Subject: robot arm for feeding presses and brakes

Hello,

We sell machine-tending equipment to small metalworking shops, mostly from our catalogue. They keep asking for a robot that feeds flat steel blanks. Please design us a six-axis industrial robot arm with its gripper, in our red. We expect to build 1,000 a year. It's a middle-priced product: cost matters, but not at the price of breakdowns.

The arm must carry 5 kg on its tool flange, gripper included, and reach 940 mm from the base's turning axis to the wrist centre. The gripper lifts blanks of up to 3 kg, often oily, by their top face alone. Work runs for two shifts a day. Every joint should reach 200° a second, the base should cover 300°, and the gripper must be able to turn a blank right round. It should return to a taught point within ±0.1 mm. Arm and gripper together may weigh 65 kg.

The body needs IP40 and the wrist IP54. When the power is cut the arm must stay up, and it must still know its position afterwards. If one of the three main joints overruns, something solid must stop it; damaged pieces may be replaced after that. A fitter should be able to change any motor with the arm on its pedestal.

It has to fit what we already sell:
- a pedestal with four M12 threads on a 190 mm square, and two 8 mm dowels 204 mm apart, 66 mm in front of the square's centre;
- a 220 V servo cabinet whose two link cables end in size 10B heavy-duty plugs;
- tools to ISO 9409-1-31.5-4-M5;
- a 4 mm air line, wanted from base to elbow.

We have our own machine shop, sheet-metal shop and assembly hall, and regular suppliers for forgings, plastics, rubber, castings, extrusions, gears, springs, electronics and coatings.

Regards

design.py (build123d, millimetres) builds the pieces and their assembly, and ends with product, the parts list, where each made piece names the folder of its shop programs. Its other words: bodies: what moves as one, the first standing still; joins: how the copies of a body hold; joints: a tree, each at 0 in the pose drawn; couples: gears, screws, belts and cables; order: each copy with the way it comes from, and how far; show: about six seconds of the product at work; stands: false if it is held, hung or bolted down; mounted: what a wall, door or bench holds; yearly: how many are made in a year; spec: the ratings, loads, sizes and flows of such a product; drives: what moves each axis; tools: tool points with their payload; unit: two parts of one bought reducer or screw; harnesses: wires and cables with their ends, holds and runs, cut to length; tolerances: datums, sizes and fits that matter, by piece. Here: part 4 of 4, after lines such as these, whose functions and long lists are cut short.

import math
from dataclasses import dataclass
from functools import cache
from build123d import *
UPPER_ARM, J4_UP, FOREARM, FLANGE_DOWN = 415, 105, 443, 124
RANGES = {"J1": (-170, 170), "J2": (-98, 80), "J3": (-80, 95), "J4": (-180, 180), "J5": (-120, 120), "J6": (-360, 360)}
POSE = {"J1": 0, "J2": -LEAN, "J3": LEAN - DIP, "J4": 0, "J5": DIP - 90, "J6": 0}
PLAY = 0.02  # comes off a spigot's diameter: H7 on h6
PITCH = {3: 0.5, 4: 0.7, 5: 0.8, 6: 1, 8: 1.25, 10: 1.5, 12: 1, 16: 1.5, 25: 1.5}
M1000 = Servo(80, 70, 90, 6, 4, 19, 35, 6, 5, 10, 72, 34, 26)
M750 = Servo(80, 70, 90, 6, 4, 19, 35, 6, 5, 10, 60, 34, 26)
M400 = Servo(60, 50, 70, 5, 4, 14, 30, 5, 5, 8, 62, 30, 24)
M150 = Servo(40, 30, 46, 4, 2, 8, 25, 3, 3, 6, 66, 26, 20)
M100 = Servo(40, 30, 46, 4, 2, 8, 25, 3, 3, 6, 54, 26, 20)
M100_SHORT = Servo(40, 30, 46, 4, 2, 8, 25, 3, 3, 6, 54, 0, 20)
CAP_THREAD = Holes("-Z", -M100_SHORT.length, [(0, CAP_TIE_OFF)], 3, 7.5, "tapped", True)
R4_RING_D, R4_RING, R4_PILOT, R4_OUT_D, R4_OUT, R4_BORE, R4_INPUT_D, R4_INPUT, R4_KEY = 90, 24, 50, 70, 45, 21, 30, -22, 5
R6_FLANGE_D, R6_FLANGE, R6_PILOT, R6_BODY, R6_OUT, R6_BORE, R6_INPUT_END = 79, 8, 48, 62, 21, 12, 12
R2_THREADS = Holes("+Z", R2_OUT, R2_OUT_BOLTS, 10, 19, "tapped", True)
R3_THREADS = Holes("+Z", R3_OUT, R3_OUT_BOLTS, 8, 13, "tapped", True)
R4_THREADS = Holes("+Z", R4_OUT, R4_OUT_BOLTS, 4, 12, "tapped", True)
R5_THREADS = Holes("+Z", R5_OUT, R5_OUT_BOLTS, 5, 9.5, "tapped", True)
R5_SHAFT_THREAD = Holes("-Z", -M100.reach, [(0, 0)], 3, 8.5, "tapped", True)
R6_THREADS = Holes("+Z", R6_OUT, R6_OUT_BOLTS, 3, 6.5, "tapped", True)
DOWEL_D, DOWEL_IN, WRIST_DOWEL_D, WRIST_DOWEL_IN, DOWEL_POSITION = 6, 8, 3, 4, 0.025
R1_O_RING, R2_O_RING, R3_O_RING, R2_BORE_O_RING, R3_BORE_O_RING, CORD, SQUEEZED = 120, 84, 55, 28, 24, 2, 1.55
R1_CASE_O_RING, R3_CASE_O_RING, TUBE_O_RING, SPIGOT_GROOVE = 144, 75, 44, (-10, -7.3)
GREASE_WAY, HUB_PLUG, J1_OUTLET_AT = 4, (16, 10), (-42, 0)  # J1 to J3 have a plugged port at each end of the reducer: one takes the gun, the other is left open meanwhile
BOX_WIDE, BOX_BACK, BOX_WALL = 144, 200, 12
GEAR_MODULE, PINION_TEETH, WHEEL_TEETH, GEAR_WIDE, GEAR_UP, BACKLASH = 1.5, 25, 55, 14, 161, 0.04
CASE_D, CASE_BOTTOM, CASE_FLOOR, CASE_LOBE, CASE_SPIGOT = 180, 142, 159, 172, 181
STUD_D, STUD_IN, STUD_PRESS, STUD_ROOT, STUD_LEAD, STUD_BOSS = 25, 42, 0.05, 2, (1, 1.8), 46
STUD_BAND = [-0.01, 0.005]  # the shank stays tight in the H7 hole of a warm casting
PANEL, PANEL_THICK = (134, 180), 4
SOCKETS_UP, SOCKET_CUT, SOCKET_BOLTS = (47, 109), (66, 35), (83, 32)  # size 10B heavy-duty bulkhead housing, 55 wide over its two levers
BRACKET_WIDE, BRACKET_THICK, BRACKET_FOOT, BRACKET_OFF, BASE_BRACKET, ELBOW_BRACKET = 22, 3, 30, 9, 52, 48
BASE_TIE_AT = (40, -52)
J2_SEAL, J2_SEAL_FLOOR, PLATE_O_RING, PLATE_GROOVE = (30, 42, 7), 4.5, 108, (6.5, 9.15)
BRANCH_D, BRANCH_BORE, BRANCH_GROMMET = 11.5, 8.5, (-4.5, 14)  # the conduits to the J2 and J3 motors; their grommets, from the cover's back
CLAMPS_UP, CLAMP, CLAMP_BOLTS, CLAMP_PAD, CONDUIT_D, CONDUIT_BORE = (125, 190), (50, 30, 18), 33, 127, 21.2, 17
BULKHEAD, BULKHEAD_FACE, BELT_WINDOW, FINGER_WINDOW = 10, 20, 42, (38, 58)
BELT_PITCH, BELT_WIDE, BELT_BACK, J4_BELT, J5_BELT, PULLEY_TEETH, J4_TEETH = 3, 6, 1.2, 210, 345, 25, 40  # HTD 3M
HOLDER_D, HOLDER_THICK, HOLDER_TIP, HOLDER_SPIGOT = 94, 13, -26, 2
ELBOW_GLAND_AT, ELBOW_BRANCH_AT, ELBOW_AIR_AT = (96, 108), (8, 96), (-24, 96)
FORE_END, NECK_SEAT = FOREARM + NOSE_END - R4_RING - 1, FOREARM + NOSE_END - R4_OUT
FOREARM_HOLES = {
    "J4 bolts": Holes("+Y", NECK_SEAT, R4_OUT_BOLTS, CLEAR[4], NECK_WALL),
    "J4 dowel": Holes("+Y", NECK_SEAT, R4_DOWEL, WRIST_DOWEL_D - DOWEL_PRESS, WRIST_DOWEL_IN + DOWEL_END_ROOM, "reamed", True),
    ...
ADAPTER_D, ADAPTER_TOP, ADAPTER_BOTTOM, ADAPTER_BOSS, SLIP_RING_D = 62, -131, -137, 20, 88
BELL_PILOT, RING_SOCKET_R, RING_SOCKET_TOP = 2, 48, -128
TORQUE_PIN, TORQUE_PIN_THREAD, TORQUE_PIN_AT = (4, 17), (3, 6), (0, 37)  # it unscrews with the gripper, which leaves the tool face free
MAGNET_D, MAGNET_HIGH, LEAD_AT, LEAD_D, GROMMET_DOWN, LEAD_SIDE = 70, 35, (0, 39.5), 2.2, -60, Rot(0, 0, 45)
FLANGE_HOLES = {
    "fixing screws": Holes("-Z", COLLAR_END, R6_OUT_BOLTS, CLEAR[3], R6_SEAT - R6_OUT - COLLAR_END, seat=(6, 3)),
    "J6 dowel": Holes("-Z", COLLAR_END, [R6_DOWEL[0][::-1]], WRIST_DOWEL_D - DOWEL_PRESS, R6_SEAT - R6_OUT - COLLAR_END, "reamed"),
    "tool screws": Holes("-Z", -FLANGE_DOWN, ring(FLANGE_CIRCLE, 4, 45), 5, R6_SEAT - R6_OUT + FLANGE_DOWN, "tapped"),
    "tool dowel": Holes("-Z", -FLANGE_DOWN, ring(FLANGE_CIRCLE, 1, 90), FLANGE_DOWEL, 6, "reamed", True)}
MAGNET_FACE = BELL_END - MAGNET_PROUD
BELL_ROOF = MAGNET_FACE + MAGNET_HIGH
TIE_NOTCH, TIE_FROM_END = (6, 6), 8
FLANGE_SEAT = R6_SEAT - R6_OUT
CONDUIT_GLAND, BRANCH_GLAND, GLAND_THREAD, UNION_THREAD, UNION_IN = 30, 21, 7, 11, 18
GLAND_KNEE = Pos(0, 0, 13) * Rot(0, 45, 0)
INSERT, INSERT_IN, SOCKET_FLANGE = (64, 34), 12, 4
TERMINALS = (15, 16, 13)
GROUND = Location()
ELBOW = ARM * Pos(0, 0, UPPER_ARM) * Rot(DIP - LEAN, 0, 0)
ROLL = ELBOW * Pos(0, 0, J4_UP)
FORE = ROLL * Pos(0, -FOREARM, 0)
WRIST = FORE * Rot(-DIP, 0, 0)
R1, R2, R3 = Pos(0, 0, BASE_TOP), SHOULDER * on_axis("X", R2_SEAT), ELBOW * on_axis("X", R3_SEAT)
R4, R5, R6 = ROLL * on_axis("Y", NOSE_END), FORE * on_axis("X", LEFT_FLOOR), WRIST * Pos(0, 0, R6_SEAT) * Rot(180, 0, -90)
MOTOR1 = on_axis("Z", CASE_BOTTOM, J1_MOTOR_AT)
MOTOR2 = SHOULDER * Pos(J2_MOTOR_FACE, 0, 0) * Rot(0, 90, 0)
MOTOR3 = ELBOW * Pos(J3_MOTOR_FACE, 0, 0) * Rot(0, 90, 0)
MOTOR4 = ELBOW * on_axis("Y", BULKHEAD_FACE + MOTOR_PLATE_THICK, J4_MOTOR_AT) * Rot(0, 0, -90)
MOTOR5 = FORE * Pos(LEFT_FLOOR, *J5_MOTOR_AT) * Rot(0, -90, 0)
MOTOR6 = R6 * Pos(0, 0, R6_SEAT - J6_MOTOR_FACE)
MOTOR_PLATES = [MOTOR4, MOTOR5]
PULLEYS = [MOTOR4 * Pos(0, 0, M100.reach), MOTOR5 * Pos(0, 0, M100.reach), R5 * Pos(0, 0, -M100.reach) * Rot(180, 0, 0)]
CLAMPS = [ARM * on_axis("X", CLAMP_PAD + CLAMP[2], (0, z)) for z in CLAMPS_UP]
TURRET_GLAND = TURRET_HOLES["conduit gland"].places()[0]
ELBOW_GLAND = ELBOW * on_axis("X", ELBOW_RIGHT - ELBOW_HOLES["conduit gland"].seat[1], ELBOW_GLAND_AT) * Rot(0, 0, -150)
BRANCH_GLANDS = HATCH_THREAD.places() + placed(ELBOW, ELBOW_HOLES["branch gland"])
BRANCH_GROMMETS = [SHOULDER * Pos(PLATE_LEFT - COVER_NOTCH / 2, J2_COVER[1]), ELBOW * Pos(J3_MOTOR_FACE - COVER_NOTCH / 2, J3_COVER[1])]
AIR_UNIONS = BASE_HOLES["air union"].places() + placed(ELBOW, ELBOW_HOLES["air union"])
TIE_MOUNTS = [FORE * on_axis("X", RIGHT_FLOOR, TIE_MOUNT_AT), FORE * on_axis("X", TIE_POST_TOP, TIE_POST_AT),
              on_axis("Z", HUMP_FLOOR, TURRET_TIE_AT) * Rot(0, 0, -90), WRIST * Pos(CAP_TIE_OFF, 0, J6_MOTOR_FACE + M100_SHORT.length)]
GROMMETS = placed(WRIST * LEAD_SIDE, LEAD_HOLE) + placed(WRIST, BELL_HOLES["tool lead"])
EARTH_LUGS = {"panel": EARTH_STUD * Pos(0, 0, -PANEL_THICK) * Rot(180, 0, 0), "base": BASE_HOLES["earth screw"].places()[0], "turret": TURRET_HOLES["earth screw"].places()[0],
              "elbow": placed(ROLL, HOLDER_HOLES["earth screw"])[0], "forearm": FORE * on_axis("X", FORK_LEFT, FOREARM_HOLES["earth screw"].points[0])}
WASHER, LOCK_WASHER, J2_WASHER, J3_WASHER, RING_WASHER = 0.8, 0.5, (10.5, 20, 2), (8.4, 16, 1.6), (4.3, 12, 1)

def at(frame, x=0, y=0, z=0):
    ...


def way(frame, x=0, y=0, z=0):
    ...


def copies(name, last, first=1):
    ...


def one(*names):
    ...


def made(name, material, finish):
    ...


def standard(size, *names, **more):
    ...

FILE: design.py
def unit(name, sold_as, material, finish, grams, *threads):
    return {name: {"bought": sold_as, "material": material, "finish": finish, "grams": grams, **({"threads": list(threads)} if threads else {})}}


def male(d, length=GLAND_THREAD):
    return {"male": True, "d": d, "pitch": PITCH[d], "from": [0, 0, 0], "to": [0, 0, -length]}


def servo(names, sold_as, motor, grams):
    looks = {"stator": ("steel", "black paint"), "rotor": ("steel", "steel"), "brake": ("steel", "dark grey paint"), "encoder": ("PBT-GF30", "black plastic")}
    threads = {"rotor": motor.shaft_thread().threads(), "encoder": CAP_THREAD.threads() * (motor is M100_SHORT)}
    return {key: piece for part, g in grams.items() for key, piece in unit(names.format(part).capitalize(), sold_as, *looks[part], g, *threads.get(part, [])).items()}


def reducer(sold_as, *parts):
    return {key: piece for name, grams, *holes in parts for key, piece in unit(name, sold_as, "steel", "#77756c paint" if "spline" in name else "steel", grams, *(t for h in holes for t in h.threads())).items()}


def put(names, frame=GROUND, x=0, y=0, z=0):
    """A step of the order: the copies come from x, y or z millimetres off, in that link's frame."""
    travel = abs(x + y + z)
    return {"put": [names] if isinstance(names, str) else names, **({"from": way(frame, x / travel, y / travel, z / travel), "travel": travel} if travel else {})}


def group(name, *group_steps):
    return {"group": name, "steps": list(group_steps)}


def hinge(name, on, moves, frame, axis):
    limits = {"range": [limit - POSE[name] for limit in RANGES[name]]} if name in RANGES else {}
    return {"name": name, "type": "hinge", "on": on, "moves": moves, "at": at(frame), "axis": way(frame, z=axis), **limits}


def motor_case(size):
    return [f"{part} {size}-1" for part in ("Stator", "Brake", "Encoder")]


def whole_motor(size):
    return motor_case(size) + [f"Rotor {size}-1"]


def pulley_set(k):
    return [f"{name}-{k}" for name in ("Pulley", "Pulley set screw", "Pulley washer", "Pulley screw")]


def pulley_steps(k):
    wheel, set_screw, *_ = pulley_set(k)
    return [put(wheel, PULLEYS[k - 1], z=30), put(set_screw, PULLEYS[k - 1], x=45)]


def flange_steps(k):
    """A pulley's outer flange goes on after its belt."""
    *_, washer, screw = pulley_set(k)
    return [put(washer, PULLEYS[k - 1], z=10), put(screw, PULLEYS[k - 1], z=15)]


def sealed_reducer(name, o_ring, dowel, frame, *parts):
    return group(name, put(one(*parts)), put(dowel, frame, z=20), put(o_ring, frame, z=-50))


def belt_motor(name, size, k, *more):
    frame = MOTOR_PLATES[k - 1]
    return group(name, put(whole_motor(size)), put(f"Motor plate-{k}", frame, z=30), put(copies("Small motor screw", 2 * k, 2 * k - 1), frame, z=-130), *pulley_steps(k), *more)


def earth_steps(link, travel):
    k = list(EARTH_LUGS).index(link)
    return [put(name, EARTH_LUGS[link], z=travel) for name in (f"Earth lock washer-{k + 1}", f"Earth screw-{k}")]


# Rails, all from the controller's cabinet by way of the two sockets on the base:
#   six servo amplifiers, 220 V three-phase: U, V, W and PE to J1 and J2 (4.5 and 5.8 A, held to 15 peak, AWG16 on the 16 A contacts),
#   J3 (2.6 A, 5.8 peak, AWG22) and J4 to J6 (1.1 to 1.6 A, 3.4 peak, AWG24)
#   five brake relays, 24 V: a pair each to J1 to J5 (0.55 A at most); one output, 24 V 0.5 A, by the slip ring to the holding magnet
#   encoder supply, 5 V 0.6 A, and six RS-485 pairs: signal socket to the encoder board, then one screened cable to each encoder
#   VBAT, 3.6 V 0.4 mA: from the board's cell, in the same cables; their screens go by pin 7 and the board's standoffs to the earthed panel
#   The stop buttons act on the cabinet's safety relay, which cuts the amplifiers and the brake supply; the brakes close by their springs.
#   The cabinet also holds each rail's breaker or fuse, and the suppressors of the brakes and the magnet.
#   An AWG16 bond runs from the panel's stud to an earth screw in base, turret, elbow and forearm, and on to the J6 motor: 0.05 ohm in all.
#   The upper arm carries only the plastic conduit. The socket's own PE terminal is listed as pin 38
PHASES = {1: ("AWG16", 4.5), 2: ("AWG16", 5.8), 3: ("AWG22", 2.6), 4: ("AWG24", 1.1), 5: ("AWG24", 1.6), 6: ("AWG24", 1.1)}
MOTORS = {1: (MOTOR1, M750, "Encoder 750-1"), 2: (MOTOR2, M1000, "Encoder 1000-1"), 3: (MOTOR3, M400, "Encoder 400-1"),
          4: (MOTOR4, M100, "Encoder 100-1"), 5: (MOTOR5, M150, "Encoder 150-1"), 6: (MOTOR6, M100_SHORT, "J6 encoder-1")}
TRUNK_NETS = ["+5V", "GND", *(f"SD{axis}_{side}" for axis in MOTORS for side in "PN"), "+5V", "GND"]
PANEL_INSIDE = BOX_BACK + PANEL_THICK - INSERT_IN
BOND = ["power.38", *(f"{link} earth.1" for link in EARTH_LUGS)]


def encoder_nets(axis):
    return ["+5V", "GND", "VBAT", "GND", f"SD{axis}_P", f"SD{axis}_N", "SCREEN"]


def motor_ends(*axes, **more):
    return {f"{use} {axis}": {"on": cap_name, "by": plug, "at": at(frame, *mouth), "out": way(frame, *motor.plug_way), "row": way(frame, x=1), **more}
            for axis, (frame, motor, cap_name) in MOTORS.items() if axis in axes for use, (plug, mouth) in motor.sockets().items()}


def wrist_plugs(other, side):
    """The two inline pairs under the cable cover, where the wrist's harness parts from the arm's."""
    return {name: {"body": "forearm", "by": plug, "at": at(FORE, *place), "out": way(FORE, -0.8 * side, 0.6 * side), "row": way(FORE, z=1), "mates": f"{other}.{name}", "keyed": "numbered sleeves"}
            for name, plug, place in (("wrist power", "Micro-Fit 2x3", (42, 175, 28)), ("wrist encoder", "Micro-Fit 2x4", (34, 162, 28)))}


def earth_end(link, screw, out):
    lug = EARTH_LUGS[link]
    return {f"{link} earth": {"on": screw, "by": "ring M4", "at": at(lug, z=LOCK_WASHER), "out": out, "row": way(lug, z=1), "after": f"Earth lock washer-{list(EARTH_LUGS).index(link) + 1}"}}


def pins(end, *numbers):
    return [f"{end}.{pin}" for pin in numbers]


def phase_wires(axis, source, to):
    size, amps = PHASES[axis]
    return [[f"{net}{axis}", a, b, f"{size} PTFE flex {colour}", amps] for net, colour, a, b in zip("UVW", ("red", "white", "black"), source, to)]


def motor_wires(axis):
    """The power socket's modules: 1 to 8 for the two large motors, 9 to 20 for the other phases, 21 to 37 for 24 V and the other earths."""
    first, earth = (4 * axis - 3, 4 * axis) if axis < 3 else (3 * axis, 30 + axis)
    plug, load = (f"motor {axis}", "BRAKE") if axis < 6 else ("wrist power", "TOOL")
    pair = zip("PN", ("brown", "black"), pins("power", 19 + 2 * axis, 20 + 2 * axis), pins(f"brake {axis}", 1, 2) if axis < 3 else pins(plug, 5, 6))
    return [*phase_wires(axis, pins("power", first, first + 1, first + 2), pins(plug, 1, 2, 3)),
            *[["PE", f"power.{earth}", f"{plug}.4", f"{PHASES[axis][0]} PTFE flex green-yellow", 0]] * (axis < 6),
            *([f"{load}_{side}{axis}", a, b, f"AWG24 PTFE flex {colour}", 0.55] for side, colour, a, b in pair)]


def encoder_cable(axis, source, to):
    cores = zip(encoder_nets(axis), ("red", "black", "orange", "brown", "blue", "violet", "grey"))
    return {"kind": "3x2x0.08 screened torsion robot cable with drain wire", "d": 3.2, "from": source, "to": to,
            "cores": [[net, str(pin), str(pin), colour, 0.1 if pin < 3 else 0.02] for pin, (net, colour) in enumerate(cores, 1)]}


def wrist_pairs():
    """Three fine pairs, which bear J5's turning better than one cable; the data pair keeps the screen."""
    cores = encoder_cable(6, None, None)["cores"]
    return [{"kind": f"2x0.08 {kind}", "d": 1.8, "from": "wrist encoder", "to": "encoder 6", "cores": pair}
            for kind, pair in (("torsion robot cable", cores[:2]), ("torsion robot cable", cores[2:4]), ("screened torsion robot cable with drain wire", cores[4:]))]


def tool_cable(source, first, to):
    return {"kind": "2x0.14 torsion robot cable", "d": LEAD_D, "from": source, "to": to, "cores": [["TOOL_P6", str(first), "1", "brown", 0.5], ["TOOL_N6", str(first + 1), "2", "blue", 0.5]]}


def base_socket(k):
    return {"on": f"Socket housing-{k}", "drawn": f"Socket insert-{k}", "by": "heavy-duty 38", "amps": 10, "at": [0, PANEL_INSIDE, SOCKETS_UP[k - 1]], "out": [0, -1, 0], "keyed": "coding pins"}


def hold(how, copy, frame, point, along, **more):
    return {**({how: copy} if copy else {}), "at": at(frame, *point), "along": way(frame, *along), **more}


def tied(k, high, side):
    return hold("tie", f"Tie mount-{k}", TIE_MOUNTS[k - 1], (9.5, 0, high), (side, 0, 0))


def strapped(motor, frame, point, along):
    return {"by": "tape", **hold("on", motor, frame, point, along)}  # a long heat-proof tie round the motor's body


def conduit(*via):
    return {"via": list(via), "cover": f"grey conduit {CONDUIT_BORE}"}


def branch(*via):
    return {"via": list(via), "cover": f"conduit {BRANCH_BORE}"}


def sleeved(*via):
    return {"via": list(via), "cover": "braid"}


J1_LOOP = [[40, -52, 55], [20, -26, 24], [0, 0, 55], [0, 0, 200]]  # a hanging U, whose long leg rises on the axis
ARM_HARNESS = {
    "name": "Arm", "after": "Conduit clamp half-2",
    "ends": {
        "power": base_socket(1), **motor_ends(1, 4), **motor_ends(2, 3, 5, fitted_in_place=True), **wrist_plugs("Wrist", 1),
        **{f"b{axis}": {"board": "Encoder board-1", "ref": f"J{axis}", "keyed": "numbered sleeves"} for axis in MOTORS},
        **earth_end("panel", "Earth stud-1", [1, 0, 0]), **earth_end("base", "Earth screw-1", [0, -1, 0]), **earth_end("turret", "Earth screw-2", [0, -1, 0]),
        **earth_end("elbow", "Earth screw-3", [1, 0, 0]), **earth_end("forearm", "Earth screw-4", way(FORE, z=1)),
        **{f"air{k}": {"on": f"Air union-{k}", "by": "fitting", "at": at(union, z=-UNION_IN), "out": way(union, z=-1)} for k, union in enumerate(AIR_UNIONS, 1)},
    },

    "holds": {
        "board fork": hold(None, None, GROUND, (-16, 138, 126), (0, 1, 0.6)),
        "base fork": hold(None, None, GROUND, (20, 140, 45), (-1, 0.4, 0.6)),
        "base tie": hold("tie", "Base tie bracket-1", GROUND, (*BASE_TIE_AT, CASE_BOTTOM - BASE_BRACKET + TIE_FROM_END), (0, 0, -1)),
        "turret tie": tied(3, 11.5, -1),
        "J2 gland": hold("by", "Cable gland-1", BRANCH_GLANDS[0], (0, 0, 15), (0, 0, 1), after="@hatch"),
        "turret gland": hold("by", "Conduit gland-1", TURRET_GLAND, (0, 0, 19), (0, 0, 1)),
        "low clamp": hold("by", "Conduit clamp half-1", CLAMPS[0], (0, 0, 0), (0, 1, 0)),
        "top clamp": hold("by", "Conduit clamp half-2", CLAMPS[1], (0, 0, 0), (0, 1, 0)),
        "J1 tie": strapped("Brake 750-1", MOTOR1, (M750.frame / 2 + 7.5, -22, -M750.stator - 5), (0, -1, 1)),
        "J2 tie": strapped("Stator 1000-1", MOTOR2, (0, M1000.frame / 2 + 4, -66), (0, 0, -1)),
        "J3 tie": strapped("Stator 400-1", MOTOR3, (0, M400.frame / 2 + 3, -50), (0, 0, -1)),
        **{f"J{k + 1} grommet": hold("by", f"Conduit grommet-{k}", place, (0, BRANCH_GROMMET[1] - 4, 0), (0, -1, 0)) for k, place in enumerate(BRANCH_GROMMETS, 1)},
        "elbow gland": hold("by", "Angled conduit gland-1", ELBOW_GLAND * GLAND_KNEE, (0, 0, 19), (0, 0, -1)),
        "elbow fork": hold(None, None, ELBOW, (42, *ELBOW_GLAND_AT), (-1, 0, 0)),
        "J3 gland": hold("by", "Cable gland-2", BRANCH_GLANDS[1], (0, 0, 15), (0, 0, 1)),
        "elbow tie": hold("tie", "Elbow tie bracket-1", ROLL, (0, BULKHEAD_FACE + HOLDER_THICK + ELBOW_BRACKET - TIE_FROM_END, -5), (0, -1, 0)),
        "forearm tie": tied(2, 8.5, -1),
    },
    "runs": [
        ["power", 58, "base fork"], ["panel earth", 85, "base fork"], ["base earth", 75, "board fork"], ["air1", 80, "base fork"], ["motor 1", 55, "base fork"], ["brake 1", 60, "base fork"],
        ["encoder 1", 100, "board fork"], ["board fork", 95, "base fork"], *([f"b{axis}", length, "board fork"] for axis, length in zip(MOTORS, (62, 58, 62, 57, 53, 57))),
        sleeved("base fork", 128, "J1 tie", 146, [50, -18, 128], "base tie"), sleeved("base tie", 400, *J1_LOOP, "turret tie"),
        ["turret tie", 52, "turret earth"], ["turret tie", 85, "J2 gland"], ["turret tie", 85, "turret gland"],
        branch("J2 gland", 115, "J2 grommet"), ["J2 grommet", 53, "J2 tie"], ["J2 tie", 32, "motor 2"], ["J2 tie", 45, "brake 2"], ["J2 tie", 46, "encoder 2"],
        conduit("turret gland", 600, [60, 185, 275], [160, 95, 250], [172, -40, 250], [160, -85, 330], "low clamp"), conduit("low clamp", 65, "top clamp"),
        conduit("top clamp", 455, at(ELBOW, 165, -35, 35), "elbow gland"),
        ["elbow gland", 58, "elbow fork"], ["elbow fork", 95, "air2"], ["elbow fork", 110, "motor 4"], ["elbow fork", 115, "encoder 4"], ["elbow fork", 80, "elbow earth"],
        ["elbow fork", 90, "J3 gland"], branch("J3 gland", 57, "J3 grommet"), ["J3 grommet", 54, "J3 tie"], ["J3 tie", 36, "motor 3"], ["J3 tie", 42, "encoder 3"],
        ["elbow fork", 56, "elbow tie"], sleeved("elbow tie", 322, at(ROLL), at(FORE, y=FORE_END), "forearm tie"), ["forearm tie", 75, "forearm earth"],
        ["forearm tie", 105, "motor 5"], ["forearm tie", 110, "encoder 5"], ["forearm tie", 60, "wrist power"], ["forearm tie", 58, "wrist encoder"],
    ],
    "wires": [*(wire for axis in MOTORS for wire in motor_wires(axis)), *(["PE", a, b, "AWG16 PTFE flex green-yellow", 0] for a, b in zip(BOND, BOND[1:])),
              ["PE", BOND[-1], "wrist power.4", "AWG20 PTFE flex green-yellow", 0]],
    "cables": [*(encoder_cable(axis, f"b{axis}", f"encoder {axis}" if axis < 6 else "wrist encoder") for axis in MOTORS), {"kind": "PU hose", "d": 4, "from": "air1", "to": "air2"}],
}
J5_SWEEP = [(65, 75, 22), (66, 42, 11), (55, 13, 3), (36, 1, 0)]  # one wide bend into the cable guide, which passes the twist of J5 on to the whole run
WRIST_HARNESS = {
    "name": "Wrist", "after": "@adapter",
    "ends": {
        **motor_ends(6, after="J6 encoder-1"), **wrist_plugs("Arm", -1),  # plugged and tied on the bench, and drawn out through the trunnion as the J6 drive goes in
        "slip ring": {"on": "Slip ring stator-1", "by": "M5 2", "at": at(WRIST * LEAD_SIDE, RING_SOCKET_R, 0, RING_SOCKET_TOP), "out": [0, 0, 1], "fitted_in_place": True},
    },
    "holds": {"cheek tie": tied(1, 7.5, -1), "wrist tie": {**tied(4, 7.5, -1), "after": "Tie mount screw-4"}, "wrist grommet": hold("by", "Grommet-1", GROMMETS[0], (0, 0, -2), (0, 0, 1))},
    "runs": [
        ["wrist power", 50, "cheek tie"], ["wrist encoder", 41, "cheek tie"], sleeved("cheek tie", 163, *(at(FORE, *p) for p in J5_SWEEP), "wrist tie"),
        ["wrist tie", 23, "motor 6"], ["wrist tie", 28, "encoder 6"], ["wrist tie", 130, at(WRIST, -4, 18, 14), at(WRIST, 14, 20, -30), "wrist grommet"], ["wrist grommet", 52, "slip ring"],
    ],
    "wires": [*phase_wires(6, pins("wrist power", 1, 2, 3), pins("motor 6", 1, 2, 3)), ["PE", "wrist power.4", "motor 6.4", "AWG20 PTFE flex green-yellow", 0]],
    "cables": [*wrist_pairs(), tool_cable("wrist power", 5, "slip ring")],
}
TOOL_HARNESS = {
    "name": "Tool", "after": "Bell screw-4",
    "ends": {"slip ring": {"on": "Slip ring rotor-1", "by": "lead", "at": at(WRIST, *LEAD_AT, ADAPTER_BOTTOM), "out": [0, 0, -1], "row": [1, 0, 0], "pitch": 1},
             "magnet": {"on": "Holding magnet-1", "by": "screw", "at": at(WRIST, -(MAGNET_D + TERMINALS[0]) / 2, TERMINALS[1] / 2, MAGNET_FACE + 8), "out": [0, 1, 0], "row": [1, 0, 0], "pitch": 5}},
    "runs": [["slip ring", 110, at(WRIST, *LEAD_AT, BELL_ROOF), "magnet"]], "cables": [tool_cable("slip ring", 1, "magnet")],
}
SIGNAL_HARNESS = {
    "name": "Signal", "after": "Socket screw-8", "ends": {"signal": base_socket(2), "trunk": {"board": "Encoder board-1", "ref": "J7"}},
    "runs": [{"via": ["signal", 65, "trunk"], "cover": "twisted"}],
    "wires": [[net, f"signal.{pin}", f"trunk.{pin}", "AWG26 " + {"+5V": "red", "GND": "black"}.get(net, "blue" if pin % 2 else "violet"), 0.02 if "SD" in net else 0.3]
              for pin, net in enumerate(TRUNK_NETS, 1)],
}
SLIP_RING = "flat through-bore slip ring 62 x 88 x 6, two ways, 24 V 2 A, with M5 socket and rotor lead"
SOCKET = "heavy-duty bulkhead socket size 10B, two levers, modules of 8 contacts 400 V 16 A, 12 of 250 V 10 A and 17 of 160 V 10 A"
RED, CASTING, BAR, PLATE = "#b8283c paint", "aluminium A356", "aluminium 6061-T6", "mild steel S235"

product = {
    "name": "Six-axis industrial robot arm, 5 kg, 940 mm",
    "yearly": 1000,
    "pieces": {
        # The foundry treats the six castings to T6 before they are milled; the shop has no step for it
        **made("Base", CASTING, RED), **made("Turret", CASTING, RED), **made("Upper arm", CASTING, RED),
        **made("Elbow box", CASTING, RED), **made("Forearm", CASTING, RED), **made("Wrist body", CASTING, RED),
        **made("Gear case", BAR, "aluminium"), **made("Pinion", "alloy steel 42CrMo4", "steel"), **made("Centre wheel", "alloy steel 42CrMo4", "steel"),
        **made("Cable tube", "steel C45", "blackened steel"), **made("Connector panel", PLATE, "black paint"), **made("Encoder board", "FR4", "green"),
        **made("Base tie bracket", PLATE, "zinc steel"), **made("Elbow tie bracket", PLATE, "zinc steel"), **made("Shoulder plate", BAR, "#2c2b28 paint"),
        **made("Turret hatch", "aluminium 5052-H32", RED), **made("Sleeve bush", BAR, "aluminium"),
        **made("Shoulder motor cover", "PC-ABS V0", "#b8283c plastic"), **made("Elbow motor cover", "PC-ABS V0", "#b8283c plastic"),
        **made("Elbow cover", "ABS V0", "#b8283c plastic"), **made("Belt cover", "ABS V0", "#b8283c plastic"),
        **made("Drive tube", BAR, "aluminium"), **made("Drive pulley", BAR, "aluminium"), **made("Bearing holder", BAR, "aluminium"), **made("Cable sleeve", "acetal (POM)", "white plastic"),
        **made("Motor plate", PLATE, "zinc steel"), **made("Pulley", BAR, "aluminium"), **made("Pulley washer", "steel DC01", "zinc steel"),
        **made("Cable cover", "aluminium 5052-H32", RED), **made("Cover gasket", "foam", "black rubber"), **made("Trunnion", "aluminium 7075-T6", "aluminium"),
        **made("Motor flange", BAR, "#77756c paint"), **made("Seal ring", BAR, RED), **made("Tool flange", "steel C45", "blackened steel"),
        **made("Tool adapter", BAR, "#2c2b28 paint"), **made("Tool bell", BAR, RED),
        **made("Floor plate", "aluminium 5052-H32", "aluminium"), **made("Stop stud", "alloy steel 42CrMo4", "blackened steel"),
        **made("Cable liner", "acetal (POM)", "white plastic"), **made("Cable guide", "acetal (POM)", "white plastic"), **made("Wear pad", "PET", "white plastic"),

        **servo("{} 1000", "AC servo motor 220 V 1000 W 3.18 N m, 80 frame, shaft seal, 24 V brake, 17-bit absolute encoder", M1000, dict(stator=1600, rotor=650, brake=600, encoder=150)),
        **servo("{} 750", "AC servo motor 220 V 750 W 2.39 N m, 80 frame, shaft seal, 24 V brake, 17-bit absolute encoder", M750, dict(stator=1300, rotor=560, brake=600, encoder=150)),
        **servo("{} 400", "AC servo motor 220 V 400 W 1.27 N m, 60 frame, shaft seal, 24 V brake, 17-bit absolute encoder", M400, dict(stator=800, rotor=330, brake=380, encoder=90)),
        **servo("{} 150", "AC servo motor 220 V 150 W 0.48 N m, 40 frame, shaft seal, 24 V brake, 17-bit absolute encoder", M150, dict(stator=370, rotor=150, brake=180, encoder=40)),
        **servo("{} 100", "AC servo motor 220 V 100 W 0.32 N m, 40 frame, shaft seal, 24 V brake, 17-bit absolute encoder", M100, dict(stator=300, rotor=120, brake=180, encoder=40)),
        **servo("J6 {}", "AC servo motor 220 V 100 W 0.32 N m, 40 frame, shaft seal, 17-bit absolute encoder", M100_SHORT, dict(stator=300, rotor=110, encoder=40)),
        **reducer("hollow cycloidal reducer size 27C, ratio 36.57, with main bearings", ("J1 reducer case", 3000), ("J1 reducer carrier", 4700), ("J1 input sleeve", 260)),
        **reducer("cycloidal reducer size 25N, ratio 81, 245 N m, with main bearings", ("J2 reducer case", 1500), ("J2 reducer carrier", 2300, R2_THREADS), ("J2 input gear", 170)),
        **reducer("strain wave reducer size 25, ratio 80, with crossed-roller bearing", ("J3 circular spline", 1000), ("J3 flexspline", 350, R3_THREADS), ("J3 wave generator", 200)),
        **reducer("hollow strain wave reducer size 20, ratio 50, with keyed input and crossed-roller bearing", ("J4 circular spline", 460, R4_THREADS), ("J4 flexspline", 660), ("J4 wave generator", 270)),
        **reducer("strain wave reducer size 17, ratio 50, with input shaft and crossed-roller bearing",
                  ("J5 circular spline", 400), ("J5 flexspline", 180, R5_THREADS), ("J5 wave generator", 90, R5_SHAFT_THREAD)),
        **reducer("flat strain wave reducer size 17, ratio 50, with crossed-roller bearing", ("J6 circular spline", 270), ("J6 flexspline", 140, R6_THREADS), ("J6 wave generator", 70)),
        **standard("BEARING 6805", "J4 bearing inner ring", "J4 bearing outer ring"),
        **unit("J5 bearing inner ring", "ball bearing 61906, 30 x 47 x 9", "steel", "steel", 16), **unit("J5 bearing outer ring", "ball bearing 61906, 30 x 47 x 9", "steel", "steel", 33),
        **unit("J1 bearing inner ring", "ball bearing 61808, 40 x 52 x 7", "steel", "steel", 12), **unit("J1 bearing outer ring", "ball bearing 61808, 40 x 52 x 7", "steel", "steel", 22),
        **unit("J1 lip seal", "shaft seal 32 x 42 x 4", "rubber NBR", "black rubber", 6), **unit("J2 lip seal", "shaft seal 30 x 42 x 7", "rubber NBR", "black rubber", 6),
        **unit("J6 lip seal", "shaft seal 55 x 63 x 5", "rubber NBR", "black rubber", 4), **unit("J5 lip seal", "shaft seal 50 x 58 x 4", "rubber NBR", "black rubber", 4),
        **standard(f"ORING {R2_BORE_O_RING}x{CORD}", "J2 bore O-ring"), **standard(f"ORING {R3_BORE_O_RING}x{CORD}", "J3 bore O-ring"),
        **standard(f"ORING {R1_O_RING}x{CORD}", "J1 O-ring"), **standard(f"ORING {R2_O_RING}x{CORD}", "J2 O-ring"),
        **standard(f"ORING {R3_O_RING}x{CORD}", "J3 O-ring"), **standard(f"ORING {PLATE_O_RING}x{CORD}", "Drum O-ring"),
        **standard(f"ORING {R1_CASE_O_RING}x{CORD}", "J1 case O-ring"), **standard(f"ORING {R3_CASE_O_RING}x{CORD}", "J3 case O-ring"), **standard(f"ORING {TUBE_O_RING}x{CORD}", "Tube O-ring"),
        **unit("Gasket spacer", "spacer sleeve 3.1 x 4.5 x 2", "brass", "nickel", 0.15),
        **unit("J4 belt", f"toothed belt HTD {J4_BELT}-3M-6", "rubber CR", "black rubber", 4), **unit("J5 belt", f"toothed belt HTD {J5_BELT}-3M-6", "rubber CR", "black rubber", 6),
        **unit("Buffer", "polyurethane buffer cap 26 x 26 for a 16 pin, 90 Shore A", "TPU", "#d9a520 plastic", 11),
        **unit("Hub plug", "hexagon socket plug DIN 906 M16 x 1.5", "steel", "zinc steel", 12, male(*HUB_PLUG)), **unit("Bell spacer", "spacer sleeve 4.2 x 7 x 7", "steel", "blackened steel", 1.5),
        **unit("Conduit grommet", "split entry grommet 20 x 20 for 11.5 conduit", "rubber NBR", "black rubber", 6),
        **unit("Slip ring rotor", SLIP_RING, "PBT-GF30", "#2c2b28 plastic", 16), **unit("Slip ring stator", SLIP_RING, "aluminium", "#2c2b28 paint", 34),
        **unit("Conduit clamp half", "tube clamp half DIN 3015 group 3, bore 20", "PP", "black plastic", 14),
        **unit("Conduit gland", "conduit gland M25 x 1.5 for 21.2 conduit, with strain relief", "PA6", "#77756c plastic", 14, male(25)),
        **unit("Angled conduit gland", "45 degree conduit gland M25 x 1.5 for 21.2 conduit, with strain relief", "PA6", "#77756c plastic", 20, male(25)),
        **unit("Cable gland", "conduit gland M16 x 1.5 for 11.5 conduit", "PA6", "black plastic", 7, male(16)),
        **unit("Grommet", "push-in cable grommet for a 6 hole and a 2.2 lead", "rubber NBR", "black rubber", 1),
        **unit("Blanking plug", "push-in sealing plug for an 8 hole", "rubber NBR", "#b8283c plastic", 0.6),
        **unit("Torque pin", "screw-in stop pin 4 x 17, M3 x 6, hexagon socket", "steel", "blackened steel", 2, male(*TORQUE_PIN_THREAD)),
        **unit("Air union", "push-in bulkhead union for 4 mm air tube, M12 x 1", "brass", "nickel", 16, male(12, UNION_THREAD)),
        **unit("Socket housing", SOCKET, "aluminium", "grey paint", 85),
        **unit("Socket insert", SOCKET, "PC", "light grey plastic", 70),
        **unit("Earth lock washer", "serrated lock washer DIN 6798 A4.3", "steel", "zinc steel", 0.2), **unit("Slip ring washer", "wide washer 4.3 x 12 x 1, ISO 7093", "steel", "blackened steel", 0.8),
        **unit("Tie mount", "screw-on cable tie mount", "PA6", "white plastic", 1),
        **unit("Holding magnet", "holding electromagnet 70 x 35, 24 V 12 W, 1500 N, with through hole and screw terminals", "steel", "nickel", 820),
        **standard("ISO4762 M10x30", "J2 output bolt"), **standard("ISO4762 M8x60", "J1 output bolt"), **standard("ISO4762 M8x25", "J3 output bolt"),
        **standard("ISO4762 M5x35", "J2 case bolt"), **standard("ISO4762 M6x30", "J1 case bolt", "Gear case bolt", "Magnet screw"), **standard("ISO4762 M4x14", "Hatch screw"),
        **standard("ISO4762 M6x18", "Large motor screw"), **standard("ISO4762 M5x45", "J2 input screw"), **standard("ISO4762 M6x45", "Clamp screw"),
        **standard("ISO4762 M5x30", "J3 case bolt"), **standard("ISO4762 M5x16", "Shoulder plate screw", "J3 motor screw", "J5 output bolt", "Tool screw"), **standard("ISO4762 M5x12", "J3 input screw"),
        **standard("ISO4762 M4x30", "J4 case bolt", "Bell screw"), **standard("ISO4762 M4x20", "J4 output bolt", "Holder screw"), **standard("ISO4762 M4x16", "J5 case bolt"),
        **standard("ISO4762 M4x12", "Tension screw", "J6 motor screw"), **standard("ISO4762 M4x10", "Elbow cover screw", "Small motor screw"),
        **standard("ISO4762 M4x10", "Motor cover screw", finish="zinc steel"), **standard("ISO4762 M3x10", "Belt cover screw", finish="zinc steel"),
        **standard("ISO4762 M4x8", "Socket screw"), **standard("ISO4762 M3x35", "J6 case bolt"), **standard("ISO4762 M3x10", "Trunnion screw"),
        **standard("ISO4762 M3x8", "J6 input screw", "J6 output bolt"), **standard("ISO7380 M6x8", "Top accessory screw"), **standard("ISO7380 M4x10", "Panel screw", "Earth stud", "Bracket screw"),
        **standard("ISO7380 M4x6", "Side accessory screw"), **standard("ISO7380 M3x10", "Cable cover screw"),
        **standard("ISO7380 M3x8", "Pulley screw", "Tie mount screw"), **standard("ISO7380 M3x6", "Board screw"),
        **standard("ISO4026 M8x8", "Grease plug"), **standard("ISO4026 M4x4", "Pinion set screw", "Drive tube set screw"), **standard("ISO4026 M3x4", "Pulley set screw"),
        **standard("ISO2338 3x8", "Wrist dowel"), **standard("ISO2338 6x16", "Output dowel"), **standard("ISO2338 5x12", "Tool dowel"),
        **standard("ISO7089 M4", "Tension washer"), **standard("ISO7089 M10", "J2 output washer"), **standard("ISO7089 M8", "J3 output washer"),
        **standard("ISO4032 M4", "Earth nut"), **standard("ISO7380 M4x8", "Earth screw", "Floor screw"), **standard("STANDOFF M3x10", "Standoff"),
    },
    "bodies": {
        "base": one("Base"),
        "J1 rotor": one("Rotor 750", "Pinion", "Pinion set screw"),
        "J1 input": one("J1 input sleeve", "Centre wheel", "J1 bearing inner ring"),
        "turret": [*one("Turret", "J1 reducer carrier", "J1 O-ring", "Cable tube", "Cable liner", "Tube O-ring", "Output dowel", "J2 reducer case", "Shoulder plate", "J2 lip seal", "Turret hatch",
                        "Shoulder motor cover", "Conduit gland", "Cable gland", "Conduit grommet"), *motor_case(1000), *copies("J1 output bolt", 8), *copies("J2 case bolt", 16),
                   "Stop stud-3", "Tie mount-3", "Tie mount screw-3", "Earth lock washer-3", "Earth screw-2", *copies("Grease plug", 3, 2), *copies("Hatch screw", 4),
                   *copies("Drum O-ring", 2), *copies("Shoulder plate screw", 6), *copies("Large motor screw", 8, 5), *copies("Motor cover screw", 4)],
        "J2 rotor": one("Rotor 1000", "J2 input gear", "J2 input screw"),
        "upper arm": [*one("Upper arm", "J2 reducer carrier", "J2 O-ring", "J2 bore O-ring", "J3 flexspline", "J3 O-ring", "J3 bore O-ring"), *copies("J2 output bolt", 6), *copies("J3 output bolt", 6),
                      *copies("J2 output washer", 6), *copies("J3 output washer", 6), *copies("Output dowel", 3, 2), *copies("Hub plug", 2), *copies("Buffer", 4, 2), "Stop stud-2", *copies("Stop stud", 5, 4),
                      *copies("Conduit clamp half", 4), *copies("Clamp screw", 4)],
        "elbow": [*one("Elbow box", "J3 circular spline", "J3 case O-ring", "Elbow motor cover", "Elbow cover", "Side accessory screw", "J4 flexspline", "J4 bearing outer ring", "Bearing holder",
                       "Elbow tie bracket", "Motor plate", "J4 belt"), *motor_case(400), *motor_case(100), "Angled conduit gland-1", "Cable gland-2", "Air union-2",
                  "Conduit grommet-2", "Grease plug-4", "Earth lock washer-4", "Earth screw-3",
                  *copies("J3 case bolt", 10), *copies("J3 motor screw", 4), *copies("Motor cover screw", 8, 5), *copies("Elbow cover screw", 4), *copies("Top accessory screw", 2),
                  *copies("J4 case bolt", 8), *copies("Holder screw", 3), *copies("Bracket screw", 4, 3), *copies("Small motor screw", 2), *copies("Tension washer", 4), *copies("Tension screw", 4)],
        "J3 rotor": one("Rotor 400", "J3 wave generator", "J3 input screw"),
        "J4 rotor": ["Rotor 100-1", *pulley_set(1)],
        "J4 input": [*one("J4 wave generator", "Drive tube", "Drive pulley", "J4 bearing inner ring"), *copies("Drive tube set screw", 2)],
        "forearm": [*one("Forearm", "J4 circular spline", "Wrist dowel", "Cable sleeve", "Sleeve bush", "J5 circular spline", "J5 belt", "Trunnion", "J5 bearing inner ring", "Belt cover", "Cable cover"),
                    *copies("Tie mount", 2), *copies("Tie mount screw", 2), "Earth lock washer-5", "Earth screw-4", "Cable guide-1", "Wear pad-1", *copies("Blanking plug", 8),
                    *motor_case(150), "Motor plate-2", *copies("J4 output bolt", 8), *copies("J5 case bolt", 6), *copies("Small motor screw", 4, 3), *copies("Tension washer", 8, 5),
                    *copies("Tension screw", 8, 5), *copies("Trunnion screw", 4), *copies("Cover gasket", 2), *copies("Gasket spacer", 10),
                    *copies("Belt cover screw", 5), *copies("Cable cover screw", 5)],
        "J5 rotor": ["Rotor 150-1", *pulley_set(2)],
        "J5 input": ["J5 wave generator-1", *pulley_set(3)],
        "wrist": [*one("Wrist body", "J5 flexspline", "J5 bearing outer ring", "J5 lip seal", "Grommet", "J6 stator", "J6 encoder", "Motor flange", "J6 circular spline", "Seal ring", "J6 lip seal",
                       "Slip ring stator", "Torque pin"), "Wrist dowel-2", "Tie mount-4", "Tie mount screw-4",
                  *copies("J5 output bolt", 6), *copies("J6 motor screw", 2), *copies("J6 case bolt", 8)],
        "J6 rotor": one("J6 rotor", "J6 wave generator", "J6 input screw"),
        "flange": [*one("Tool flange", "J6 flexspline", "Tool dowel", "Tool adapter", "Slip ring rotor", "Tool bell", "Holding magnet", "Magnet screw"), "Grommet-2", "Wrist dowel-3",
                   *copies("J6 output bolt", 8), *copies("Tool screw", 4), *copies("Bell spacer", 4), *copies("Slip ring washer", 4), *copies("Bell screw", 4)],
    },
    # Screws go in with thread locker, plugs with thread sealant, and the gear case, the hatch, the trunnion, the motor faces and the wrist's flanges on liquid gasket; none is drawn
    # The standoffs clinch themselves into the panel, and the dowels and lip seals have their oversize as sold
    "joins": [[a, b, "press"] for a, b in (
        one("Centre wheel", "J1 input sleeve"), one("J1 bearing inner ring", "J1 input sleeve"), one("J1 lip seal", "Gear case"),
        one("J2 lip seal", "Shoulder plate"), one("J4 bearing inner ring", "Drive tube"), one("J5 lip seal", "Wrist body"),
        one("J5 bearing inner ring", "Trunnion"), one("J6 lip seal", "Seal ring"), one("Tool dowel", "Tool flange"), one("Grommet", "Wrist body"),
        one("Drive pulley", "Drive tube"), one("Cable sleeve", "Sleeve bush"), one("Sleeve bush", "Forearm"), ("Grommet-2", "Tool bell-1"),
        *((plug, "Forearm-1") for plug in copies("Blanking plug", 8)), one("Cable guide", "Trunnion"), one("Slip ring rotor", "Tool adapter"),
        *zip(copies("Stop stud", 5), one("Base", "Upper arm", "Turret", "Upper arm", "Upper arm")), *zip(copies("Buffer", 4), copies("Stop stud", 2) + copies("Stop stud", 5, 4)),
        *zip(copies("Wrist dowel", 3), one("Forearm", "Wrist body", "Tool flange")),
        *zip(copies("Output dowel", 3), one("J1 reducer carrier", "J2 reducer carrier", "J3 flexspline")), *((s, "Connector panel-1") for s in copies("Standoff", 4)))]
    + [["Wear pad-1", "Cable cover-1", "glue"]],
    # Spigot and dowel hole of J4 and J6 enter their reducers together. The stop studs are held by their fit alone.
    "tolerances": {
        "Stop stud": {"features": [{"at": [(STUD_D + STUD_PRESS) / 2, 0, -STUD_IN / 2], "size": STUD_BAND}]},
        "Forearm": {"features": [{"at": at(FOREARM_HOLES["J4 dowel"].places(-WRIST_DOWEL_IN / 2)[0]), "position": DOWEL_POSITION},
                                 {"at": [R4_OUT_D / 2, (NECK_SEAT + FORE_END) / 2, 0], "position": DOWEL_POSITION}]},
        "Tool flange": {"features": [{"at": at(FLANGE_HOLES["J6 dowel"].places(-WRIST_DOWEL_IN)[0]), "position": DOWEL_POSITION},
                                     {"at": [(R6_BORE - PLAY) / 2, 0, FLANGE_SEAT + 1], "position": DOWEL_POSITION}]}},
    # The ranges are the controller's. J1 to J3 meet their buffers 1 to 3 degrees beyond them; J4 to J6 have no stops.
    # Folded right down, the forearm rolls clear of the shoulder drum, but wrist and tool can reach the turret's lug and the base: the controller bars that zone.
    "joints": [
        hinge("J1", "base", "turret", R1, 1), hinge("J2", "turret", "upper arm", R2, -1), hinge("J3", "upper arm", "elbow", R3, -1),
        hinge("J4", "elbow", "forearm", R4, 1), hinge("J5", "forearm", "wrist", R5, -1), hinge("J6", "wrist", "flange", R6, 1),
        hinge("J1 input", "base", "J1 input", R1, 1), hinge("J1 rotor", "base", "J1 rotor", MOTOR1, 1),
        hinge("J2 rotor", "turret", "J2 rotor", MOTOR2, -1), hinge("J3 rotor", "elbow", "J3 rotor", MOTOR3, -1),
        hinge("J4 input", "elbow", "J4 input", R4, 1), hinge("J4 rotor", "elbow", "J4 rotor", MOTOR4, 1),
        hinge("J5 input", "forearm", "J5 input", R5, -1), hinge("J5 rotor", "forearm", "J5 rotor", MOTOR5, 1), hinge("J6 rotor", "wrist", "J6 rotor", MOTOR6, 1),
    ],
    "couples": [
        {"follows": "J1 input", "drive": "J1", "ratio": 36.57, "between": one("J1 input sleeve", "J1 reducer carrier"), "unit": True},
        {"follows": "J1 rotor", "drive": "J1 input", "ratio": -WHEEL_TEETH / PINION_TEETH, "between": one("Pinion", "Centre wheel")},
        {"follows": "J2 rotor", "drive": "J2", "ratio": 81, "between": one("J2 input gear", "J2 reducer carrier"), "unit": True},
        {"follows": "J3 rotor", "drive": "J3", "ratio": 80, "between": one("J3 wave generator", "J3 flexspline"), "unit": True},
        {"follows": "J4 input", "drive": "J4", "ratio": 51, "between": one("J4 wave generator", "J4 circular spline"), "unit": True},
        {"follows": "J4 rotor", "drive": "J4 input", "between": one("Pulley", "Drive pulley"), "belt": "J4 belt-1"},
        {"follows": "J5 input", "drive": "J5", "ratio": -50, "between": one("J5 wave generator", "J5 flexspline"), "unit": True},
        {"follows": "J5 rotor", "drive": "J5 input", "between": ["Pulley-2", "Pulley-3"], "belt": "J5 belt-1"},
        {"follows": "J6 rotor", "drive": "J6", "ratio": -50, "between": one("J6 wave generator", "J6 flexspline"), "unit": True},
    ],
    # Rated: motor torque x ratio x 0.8 (cycloidal) or 0.75 (strain wave), less 3% for a gear or belt stage. J5 would give 17.5, and is held to its reducer's 16.
    # Peak: three times that, or the reducer's or the amplifier's limit where this is less.
    "drives": [
        {"joint": "J1", "by": ["Stator 750-1", "Rotor 750-1"], "rated": 149, "peak": 400, "speed": 237, "brake": True},
        {"joint": "J2", "by": ["Stator 1000-1", "Rotor 1000-1"], "rated": 206, "peak": 530, "speed": 267, "brake": True},
        {"joint": "J3", "by": ["Stator 400-1", "Rotor 400-1"], "rated": 76, "peak": 170, "speed": 370, "brake": True},
        {"joint": "J4", "by": ["Stator 100-1", "Rotor 100-1"], "rated": 19, "peak": 56, "speed": 337, "brake": True},
        {"joint": "J5", "by": ["Stator 150-1", "Rotor 150-1"], "rated": 16, "peak": 34, "speed": 600, "brake": True},
        {"joint": "J6", "by": ["J6 stator-1", "J6 rotor-1"], "rated": 12, "peak": 23, "speed": 588},
    ],
    "tools": [{"on": "Tool flange-1", "at": at(WRIST, z=-FLANGE_DOWN), "payload_kg": 5}],
    "harnesses": [ARM_HARNESS, WRIST_HARNESS, TOOL_HARNESS, SIGNAL_HARNESS],
    # The centre wheel and its bearing are pressed on at the bench, the input sleeve standing on an anvil that reaches through the carrier's bore.
    # The dowels of J4 to J6 are pressed into their bare links at the bench; the wrist body stands on an anvil that reaches through its bearing bore.
    # J1's gear case and motor, and the floor plate, go in from below, with the base on its side.
    "order": [
        put("Base-1"), put("Stop stud-1", z=50), put("Buffer-1", z=50), put("Grease plug-1", y=-30), put("Air union-1", x=60),
        group("J1 reducer", put(one("J1 reducer case", "J1 reducer carrier", "J1 input sleeve")), put("Centre wheel-1", z=-30),
              put(one("J1 bearing inner ring", "J1 bearing outer ring"), z=-20), put("J1 case O-ring-1", z=-50)),
        put("@J1 reducer", z=90), put(copies("J1 case bolt", 12), z=60), put(one("J1 O-ring", "Output dowel"), z=20), put("Cable tube-1", z=110), put("Tube O-ring-1", z=20), put("Cable liner-1", z=125),
        group("turret", put("Turret-1"), put("Stop stud-3", z=-50), put("Conduit gland-1", y=40), put("Tie mount-3", z=170), put("Tie mount screw-3", z=170),
              put("Grease plug-2", z=170), put("Grease plug-3", y=130)),
        put("@turret", z=50), put(copies("J1 output bolt", 8), z=-260),
        group("gear case", put("Gear case-1"), put("J1 lip seal-1", z=45)),
        put("@gear case", z=-190), put(copies("Gear case bolt", 6), z=-200),
        group("J1 motor", put(whole_motor(750)), put("Pinion-1", z=40), put("Pinion set screw-1", y=45)),
        put("@J1 motor", z=-190), put(copies("Large motor screw", 4), z=-160), put("Base tie bracket-1", z=-150), put(copies("Bracket screw", 2), z=-160),

        sealed_reducer("J2 reducer", "Drum O-ring-2", "Output dowel-2", R2, "J2 reducer case", "J2 reducer carrier", "J2 input gear"), put("@J2 reducer", x=120), put(copies("J2 case bolt", 16), x=110),
        group("shoulder plate", put("Shoulder plate-1"), put("J2 lip seal-1", x=20), put("Drum O-ring-1", x=20)),
        put("@shoulder plate", x=-130), put(copies("Shoulder plate screw", 6), x=-120),
        put(whole_motor(1000), x=-150), put(copies("Large motor screw", 8, 5), x=-150), put("J2 input screw-1", x=100),
        put(["J2 O-ring-1", "J2 bore O-ring-1"], x=50),
        group("upper arm", put("Upper arm-1"), put(["Stop stud-2", *copies("Stop stud", 5, 4)], x=-50), put(copies("Buffer", 4, 2), x=-40)),
        put("@upper arm", x=80), put(copies("J2 output washer", 6), x=50), put(copies("J2 output bolt", 6), x=70), put("Hub plug-1", x=50),

        sealed_reducer("J3 reducer", "J3 case O-ring-1", "Output dowel-3", R3, "J3 circular spline", "J3 flexspline", "J3 wave generator"),
        group("elbow", put("Elbow box-1"), put("@J3 reducer", x=60), put(copies("J3 case bolt", 10), x=60), put(whole_motor(400), x=-140), put(copies("J3 motor screw", 4), x=-130),
              put("J3 input screw-1", x=45), put(["J3 O-ring-1", "J3 bore O-ring-1"], x=20), put("Angled conduit gland-1", x=30),
              put(["Cable gland-2", "Air union-2", "Grease plug-4"], ELBOW, z=-30), put(copies("Top accessory screw", 2), ELBOW, z=20), put("Side accessory screw-1", x=-30)),
        put("@elbow", x=-240), put(copies("J3 output washer", 6), x=50), put(copies("J3 output bolt", 6), x=70), put("Hub plug-2", x=50),

        group("drive tube", put("Drive tube-1"), put("Drive pulley-1", FORE, y=35), put(one("J4 bearing inner ring", "J4 bearing outer ring"), FORE, y=20)),
        group("J4 reducer", put(one("J4 circular spline", "J4 flexspline", "J4 wave generator")),
              put("@drive tube", FORE, y=30), put("Drive tube set screw-1", x=-40), put("Drive tube set screw-2", FORE, z=40)),
        put("@J4 reducer", FORE, y=-170), put(copies("J4 case bolt", 8), FORE, y=-70),
        belt_motor("J4 motor", 100, 1, put("J4 belt-1", MOTOR4, z=15), *flange_steps(1)), put("@J4 motor", FORE, y=140),
        put(copies("Tension washer", 4), FORE, y=120), put(copies("Tension screw", 4), FORE, y=130),

        group("holder", put("Bearing holder-1"), put("Elbow tie bracket-1", FORE, y=20), put(copies("Bracket screw", 4, 3), FORE, y=50)),
        put("@holder", FORE, y=120), put(copies("Holder screw", 3), FORE, y=130),

        group("J5 reducer", put(one("J5 circular spline", "J5 flexspline", "J5 wave generator")), *pulley_steps(3)),
        group("trunnion", put("Trunnion-1"), put(one("J5 bearing inner ring", "J5 bearing outer ring"), x=-20), put("Cable guide-1", x=40)), belt_motor("J5 motor", 150, 2),
        group("wrist body", put("Wrist body-1"), put("Wrist dowel-2", x=-25), put("J5 lip seal-1", x=15), put("Grommet-1", LEAD_SIDE, x=40)),
        group("forearm", put("Forearm-1"), put("Wrist dowel-1", FORE, y=30), put("Sleeve bush-1", FORE, y=45), put("Cable sleeve-1", FORE, y=45)),
        put("@forearm", FORE, y=-215), put(copies("J4 output bolt", 8), FORE, y=-340), put(copies("Blanking plug", 8), FORE, y=-150),
        put("@wrist body", FORE, y=-150), put("@J5 reducer", x=-50), put(copies("J5 case bolt", 6), x=-40),
        put(copies("J5 output bolt", 6), x=120), put("@trunnion", x=50), put(copies("Trunnion screw", 4), x=30),
        put(copies("Tie mount", 2), x=90), put(copies("Tie mount screw", 2), x=90),
        put("@J5 motor", x=-160), put(copies("Tension washer", 8, 5), x=-30), put(copies("Tension screw", 8, 5), x=-40), put("J5 belt-1", x=-30), *flange_steps(2), *flange_steps(3),

        group("J6 drive", put(one("J6 stator", "J6 encoder", "J6 rotor")), put("Tie mount-4", z=20), put("Tie mount screw-4", z=25), put("Motor flange-1", z=-30), put(copies("J6 motor screw", 2), z=100),
              put(one("J6 circular spline", "J6 flexspline", "J6 wave generator"), z=-30), put("J6 input screw-1", z=-25)),
        group("seal ring", put("Seal ring-1"), put("J6 lip seal-1", z=-10)), group("tool flange", put("Tool flange-1"), put("Wrist dowel-3", z=15), put("Tool dowel-1", z=-15)),
        put("@J6 drive", z=-110), put("@seal ring", z=-40), put(copies("J6 case bolt", 8), z=-60),
        put("@tool flange", z=-20), put(copies("J6 output bolt", 8), z=-25),  # the flange enters its seal from the back, with the lip
        put(copies("Conduit clamp half", 2), x=20), put(copies("Conduit clamp half", 4, 3), x=20), put(copies("Clamp screw", 4), x=50),
        *earth_steps("base", 190), *earth_steps("turret", 70), *earth_steps("elbow", 120), *earth_steps("forearm", 140),
        group("hatch", put("Turret hatch-1"), put("Cable gland-1", z=20)), put("@hatch", z=40), put(copies("Hatch screw", 4), z=40),

        group("panel", put("Connector panel-1"), put(copies("Standoff", 4), y=20), put("Encoder board-1", y=-20), put(copies("Board screw", 4), y=-20),
              put("Earth stud-1", y=20), put("Earth lock washer-1", y=-20), put("Earth nut-1", y=-20),
              put(["Socket housing-1", "Socket insert-1"], y=30), put(["Socket housing-2", "Socket insert-2"], y=50), put(copies("Socket screw", 8), y=40)),
        put("@panel", y=45), put(copies("Panel screw", 6), y=40), put("Floor plate-1", z=-20), put(copies("Floor screw", 8), z=-20),
        group("shoulder cover", put("Shoulder motor cover-1"), put("Conduit grommet-1", x=30)), group("elbow motor cover", put("Elbow motor cover-1"), put("Conduit grommet-2", x=30)),
        put("@shoulder cover", x=-130), put("@elbow motor cover", x=-160), put(copies("Motor cover screw", 8), x=-170),
        put("Elbow cover-1", FORE, y=30), put(copies("Elbow cover screw", 4), FORE, y=40),
        put("Cover gasket-1", x=-30), put(copies("Gasket spacer", 5), x=-30), put("Belt cover-1", x=-30), put(copies("Belt cover screw", 5), x=-30),
        group("adapter", put("Tool adapter-1"), put(one("Slip ring rotor", "Slip ring stator"), z=-25)), put("Torque pin-1", z=-20), put("@adapter", z=-20), put(copies("Tool screw", 4), z=-35),
        group("bell", put("Tool bell-1"), put([*copies("Bell spacer", 4), "Grommet-2"], z=20), put(copies("Slip ring washer", 4), z=20)), put("@bell", z=-40), put(copies("Bell screw", 4), z=-80),
        put("Holding magnet-1", z=-45), put("Magnet screw-1", z=-55),
        group("cable cover", put("Cable cover-1"), put("Wear pad-1", x=-10)),
        put("Cover gasket-2", x=30), put(copies("Gasket spacer", 10, 6), x=30), put("@cable cover", x=30), put(copies("Cable cover screw", 5), x=30),
    ],
    "show": [
        {"move": {"J1": -35, "J2": -32, "J3": 8, "J5": 24}, "seconds": 1.2},
        {"move": {"J2": -47, "J3": 7, "J5": 40}, "seconds": 0.6},
        {"move": {"J1": 0, "J2": 5, "J3": 20, "J5": -25, "J6": 90}, "seconds": 1},
        {"move": {"J1": 40, "J4": 90, "J5": 10, "J6": -180}, "seconds": 1.2},
        {"move": {"J1": 80, "J2": -40, "J3": 10, "J4": 0, "J5": 30, "J6": 180}, "seconds": 1.4},
        {"move": {"J1": 0, "J2": 0, "J3": 0, "J5": 0, "J6": 0}, "seconds": 1.2},
    ],
    "stands": False,
    "mounted": ["Base-1"],
    "spec": {"grams": 53000 + 1300,
             "volts": 220, "ip": 40, "mates": [["Tool flange-1", "PCD 31.5"]]},  # the body's IP number; the wrist alone is meant for IP54
}
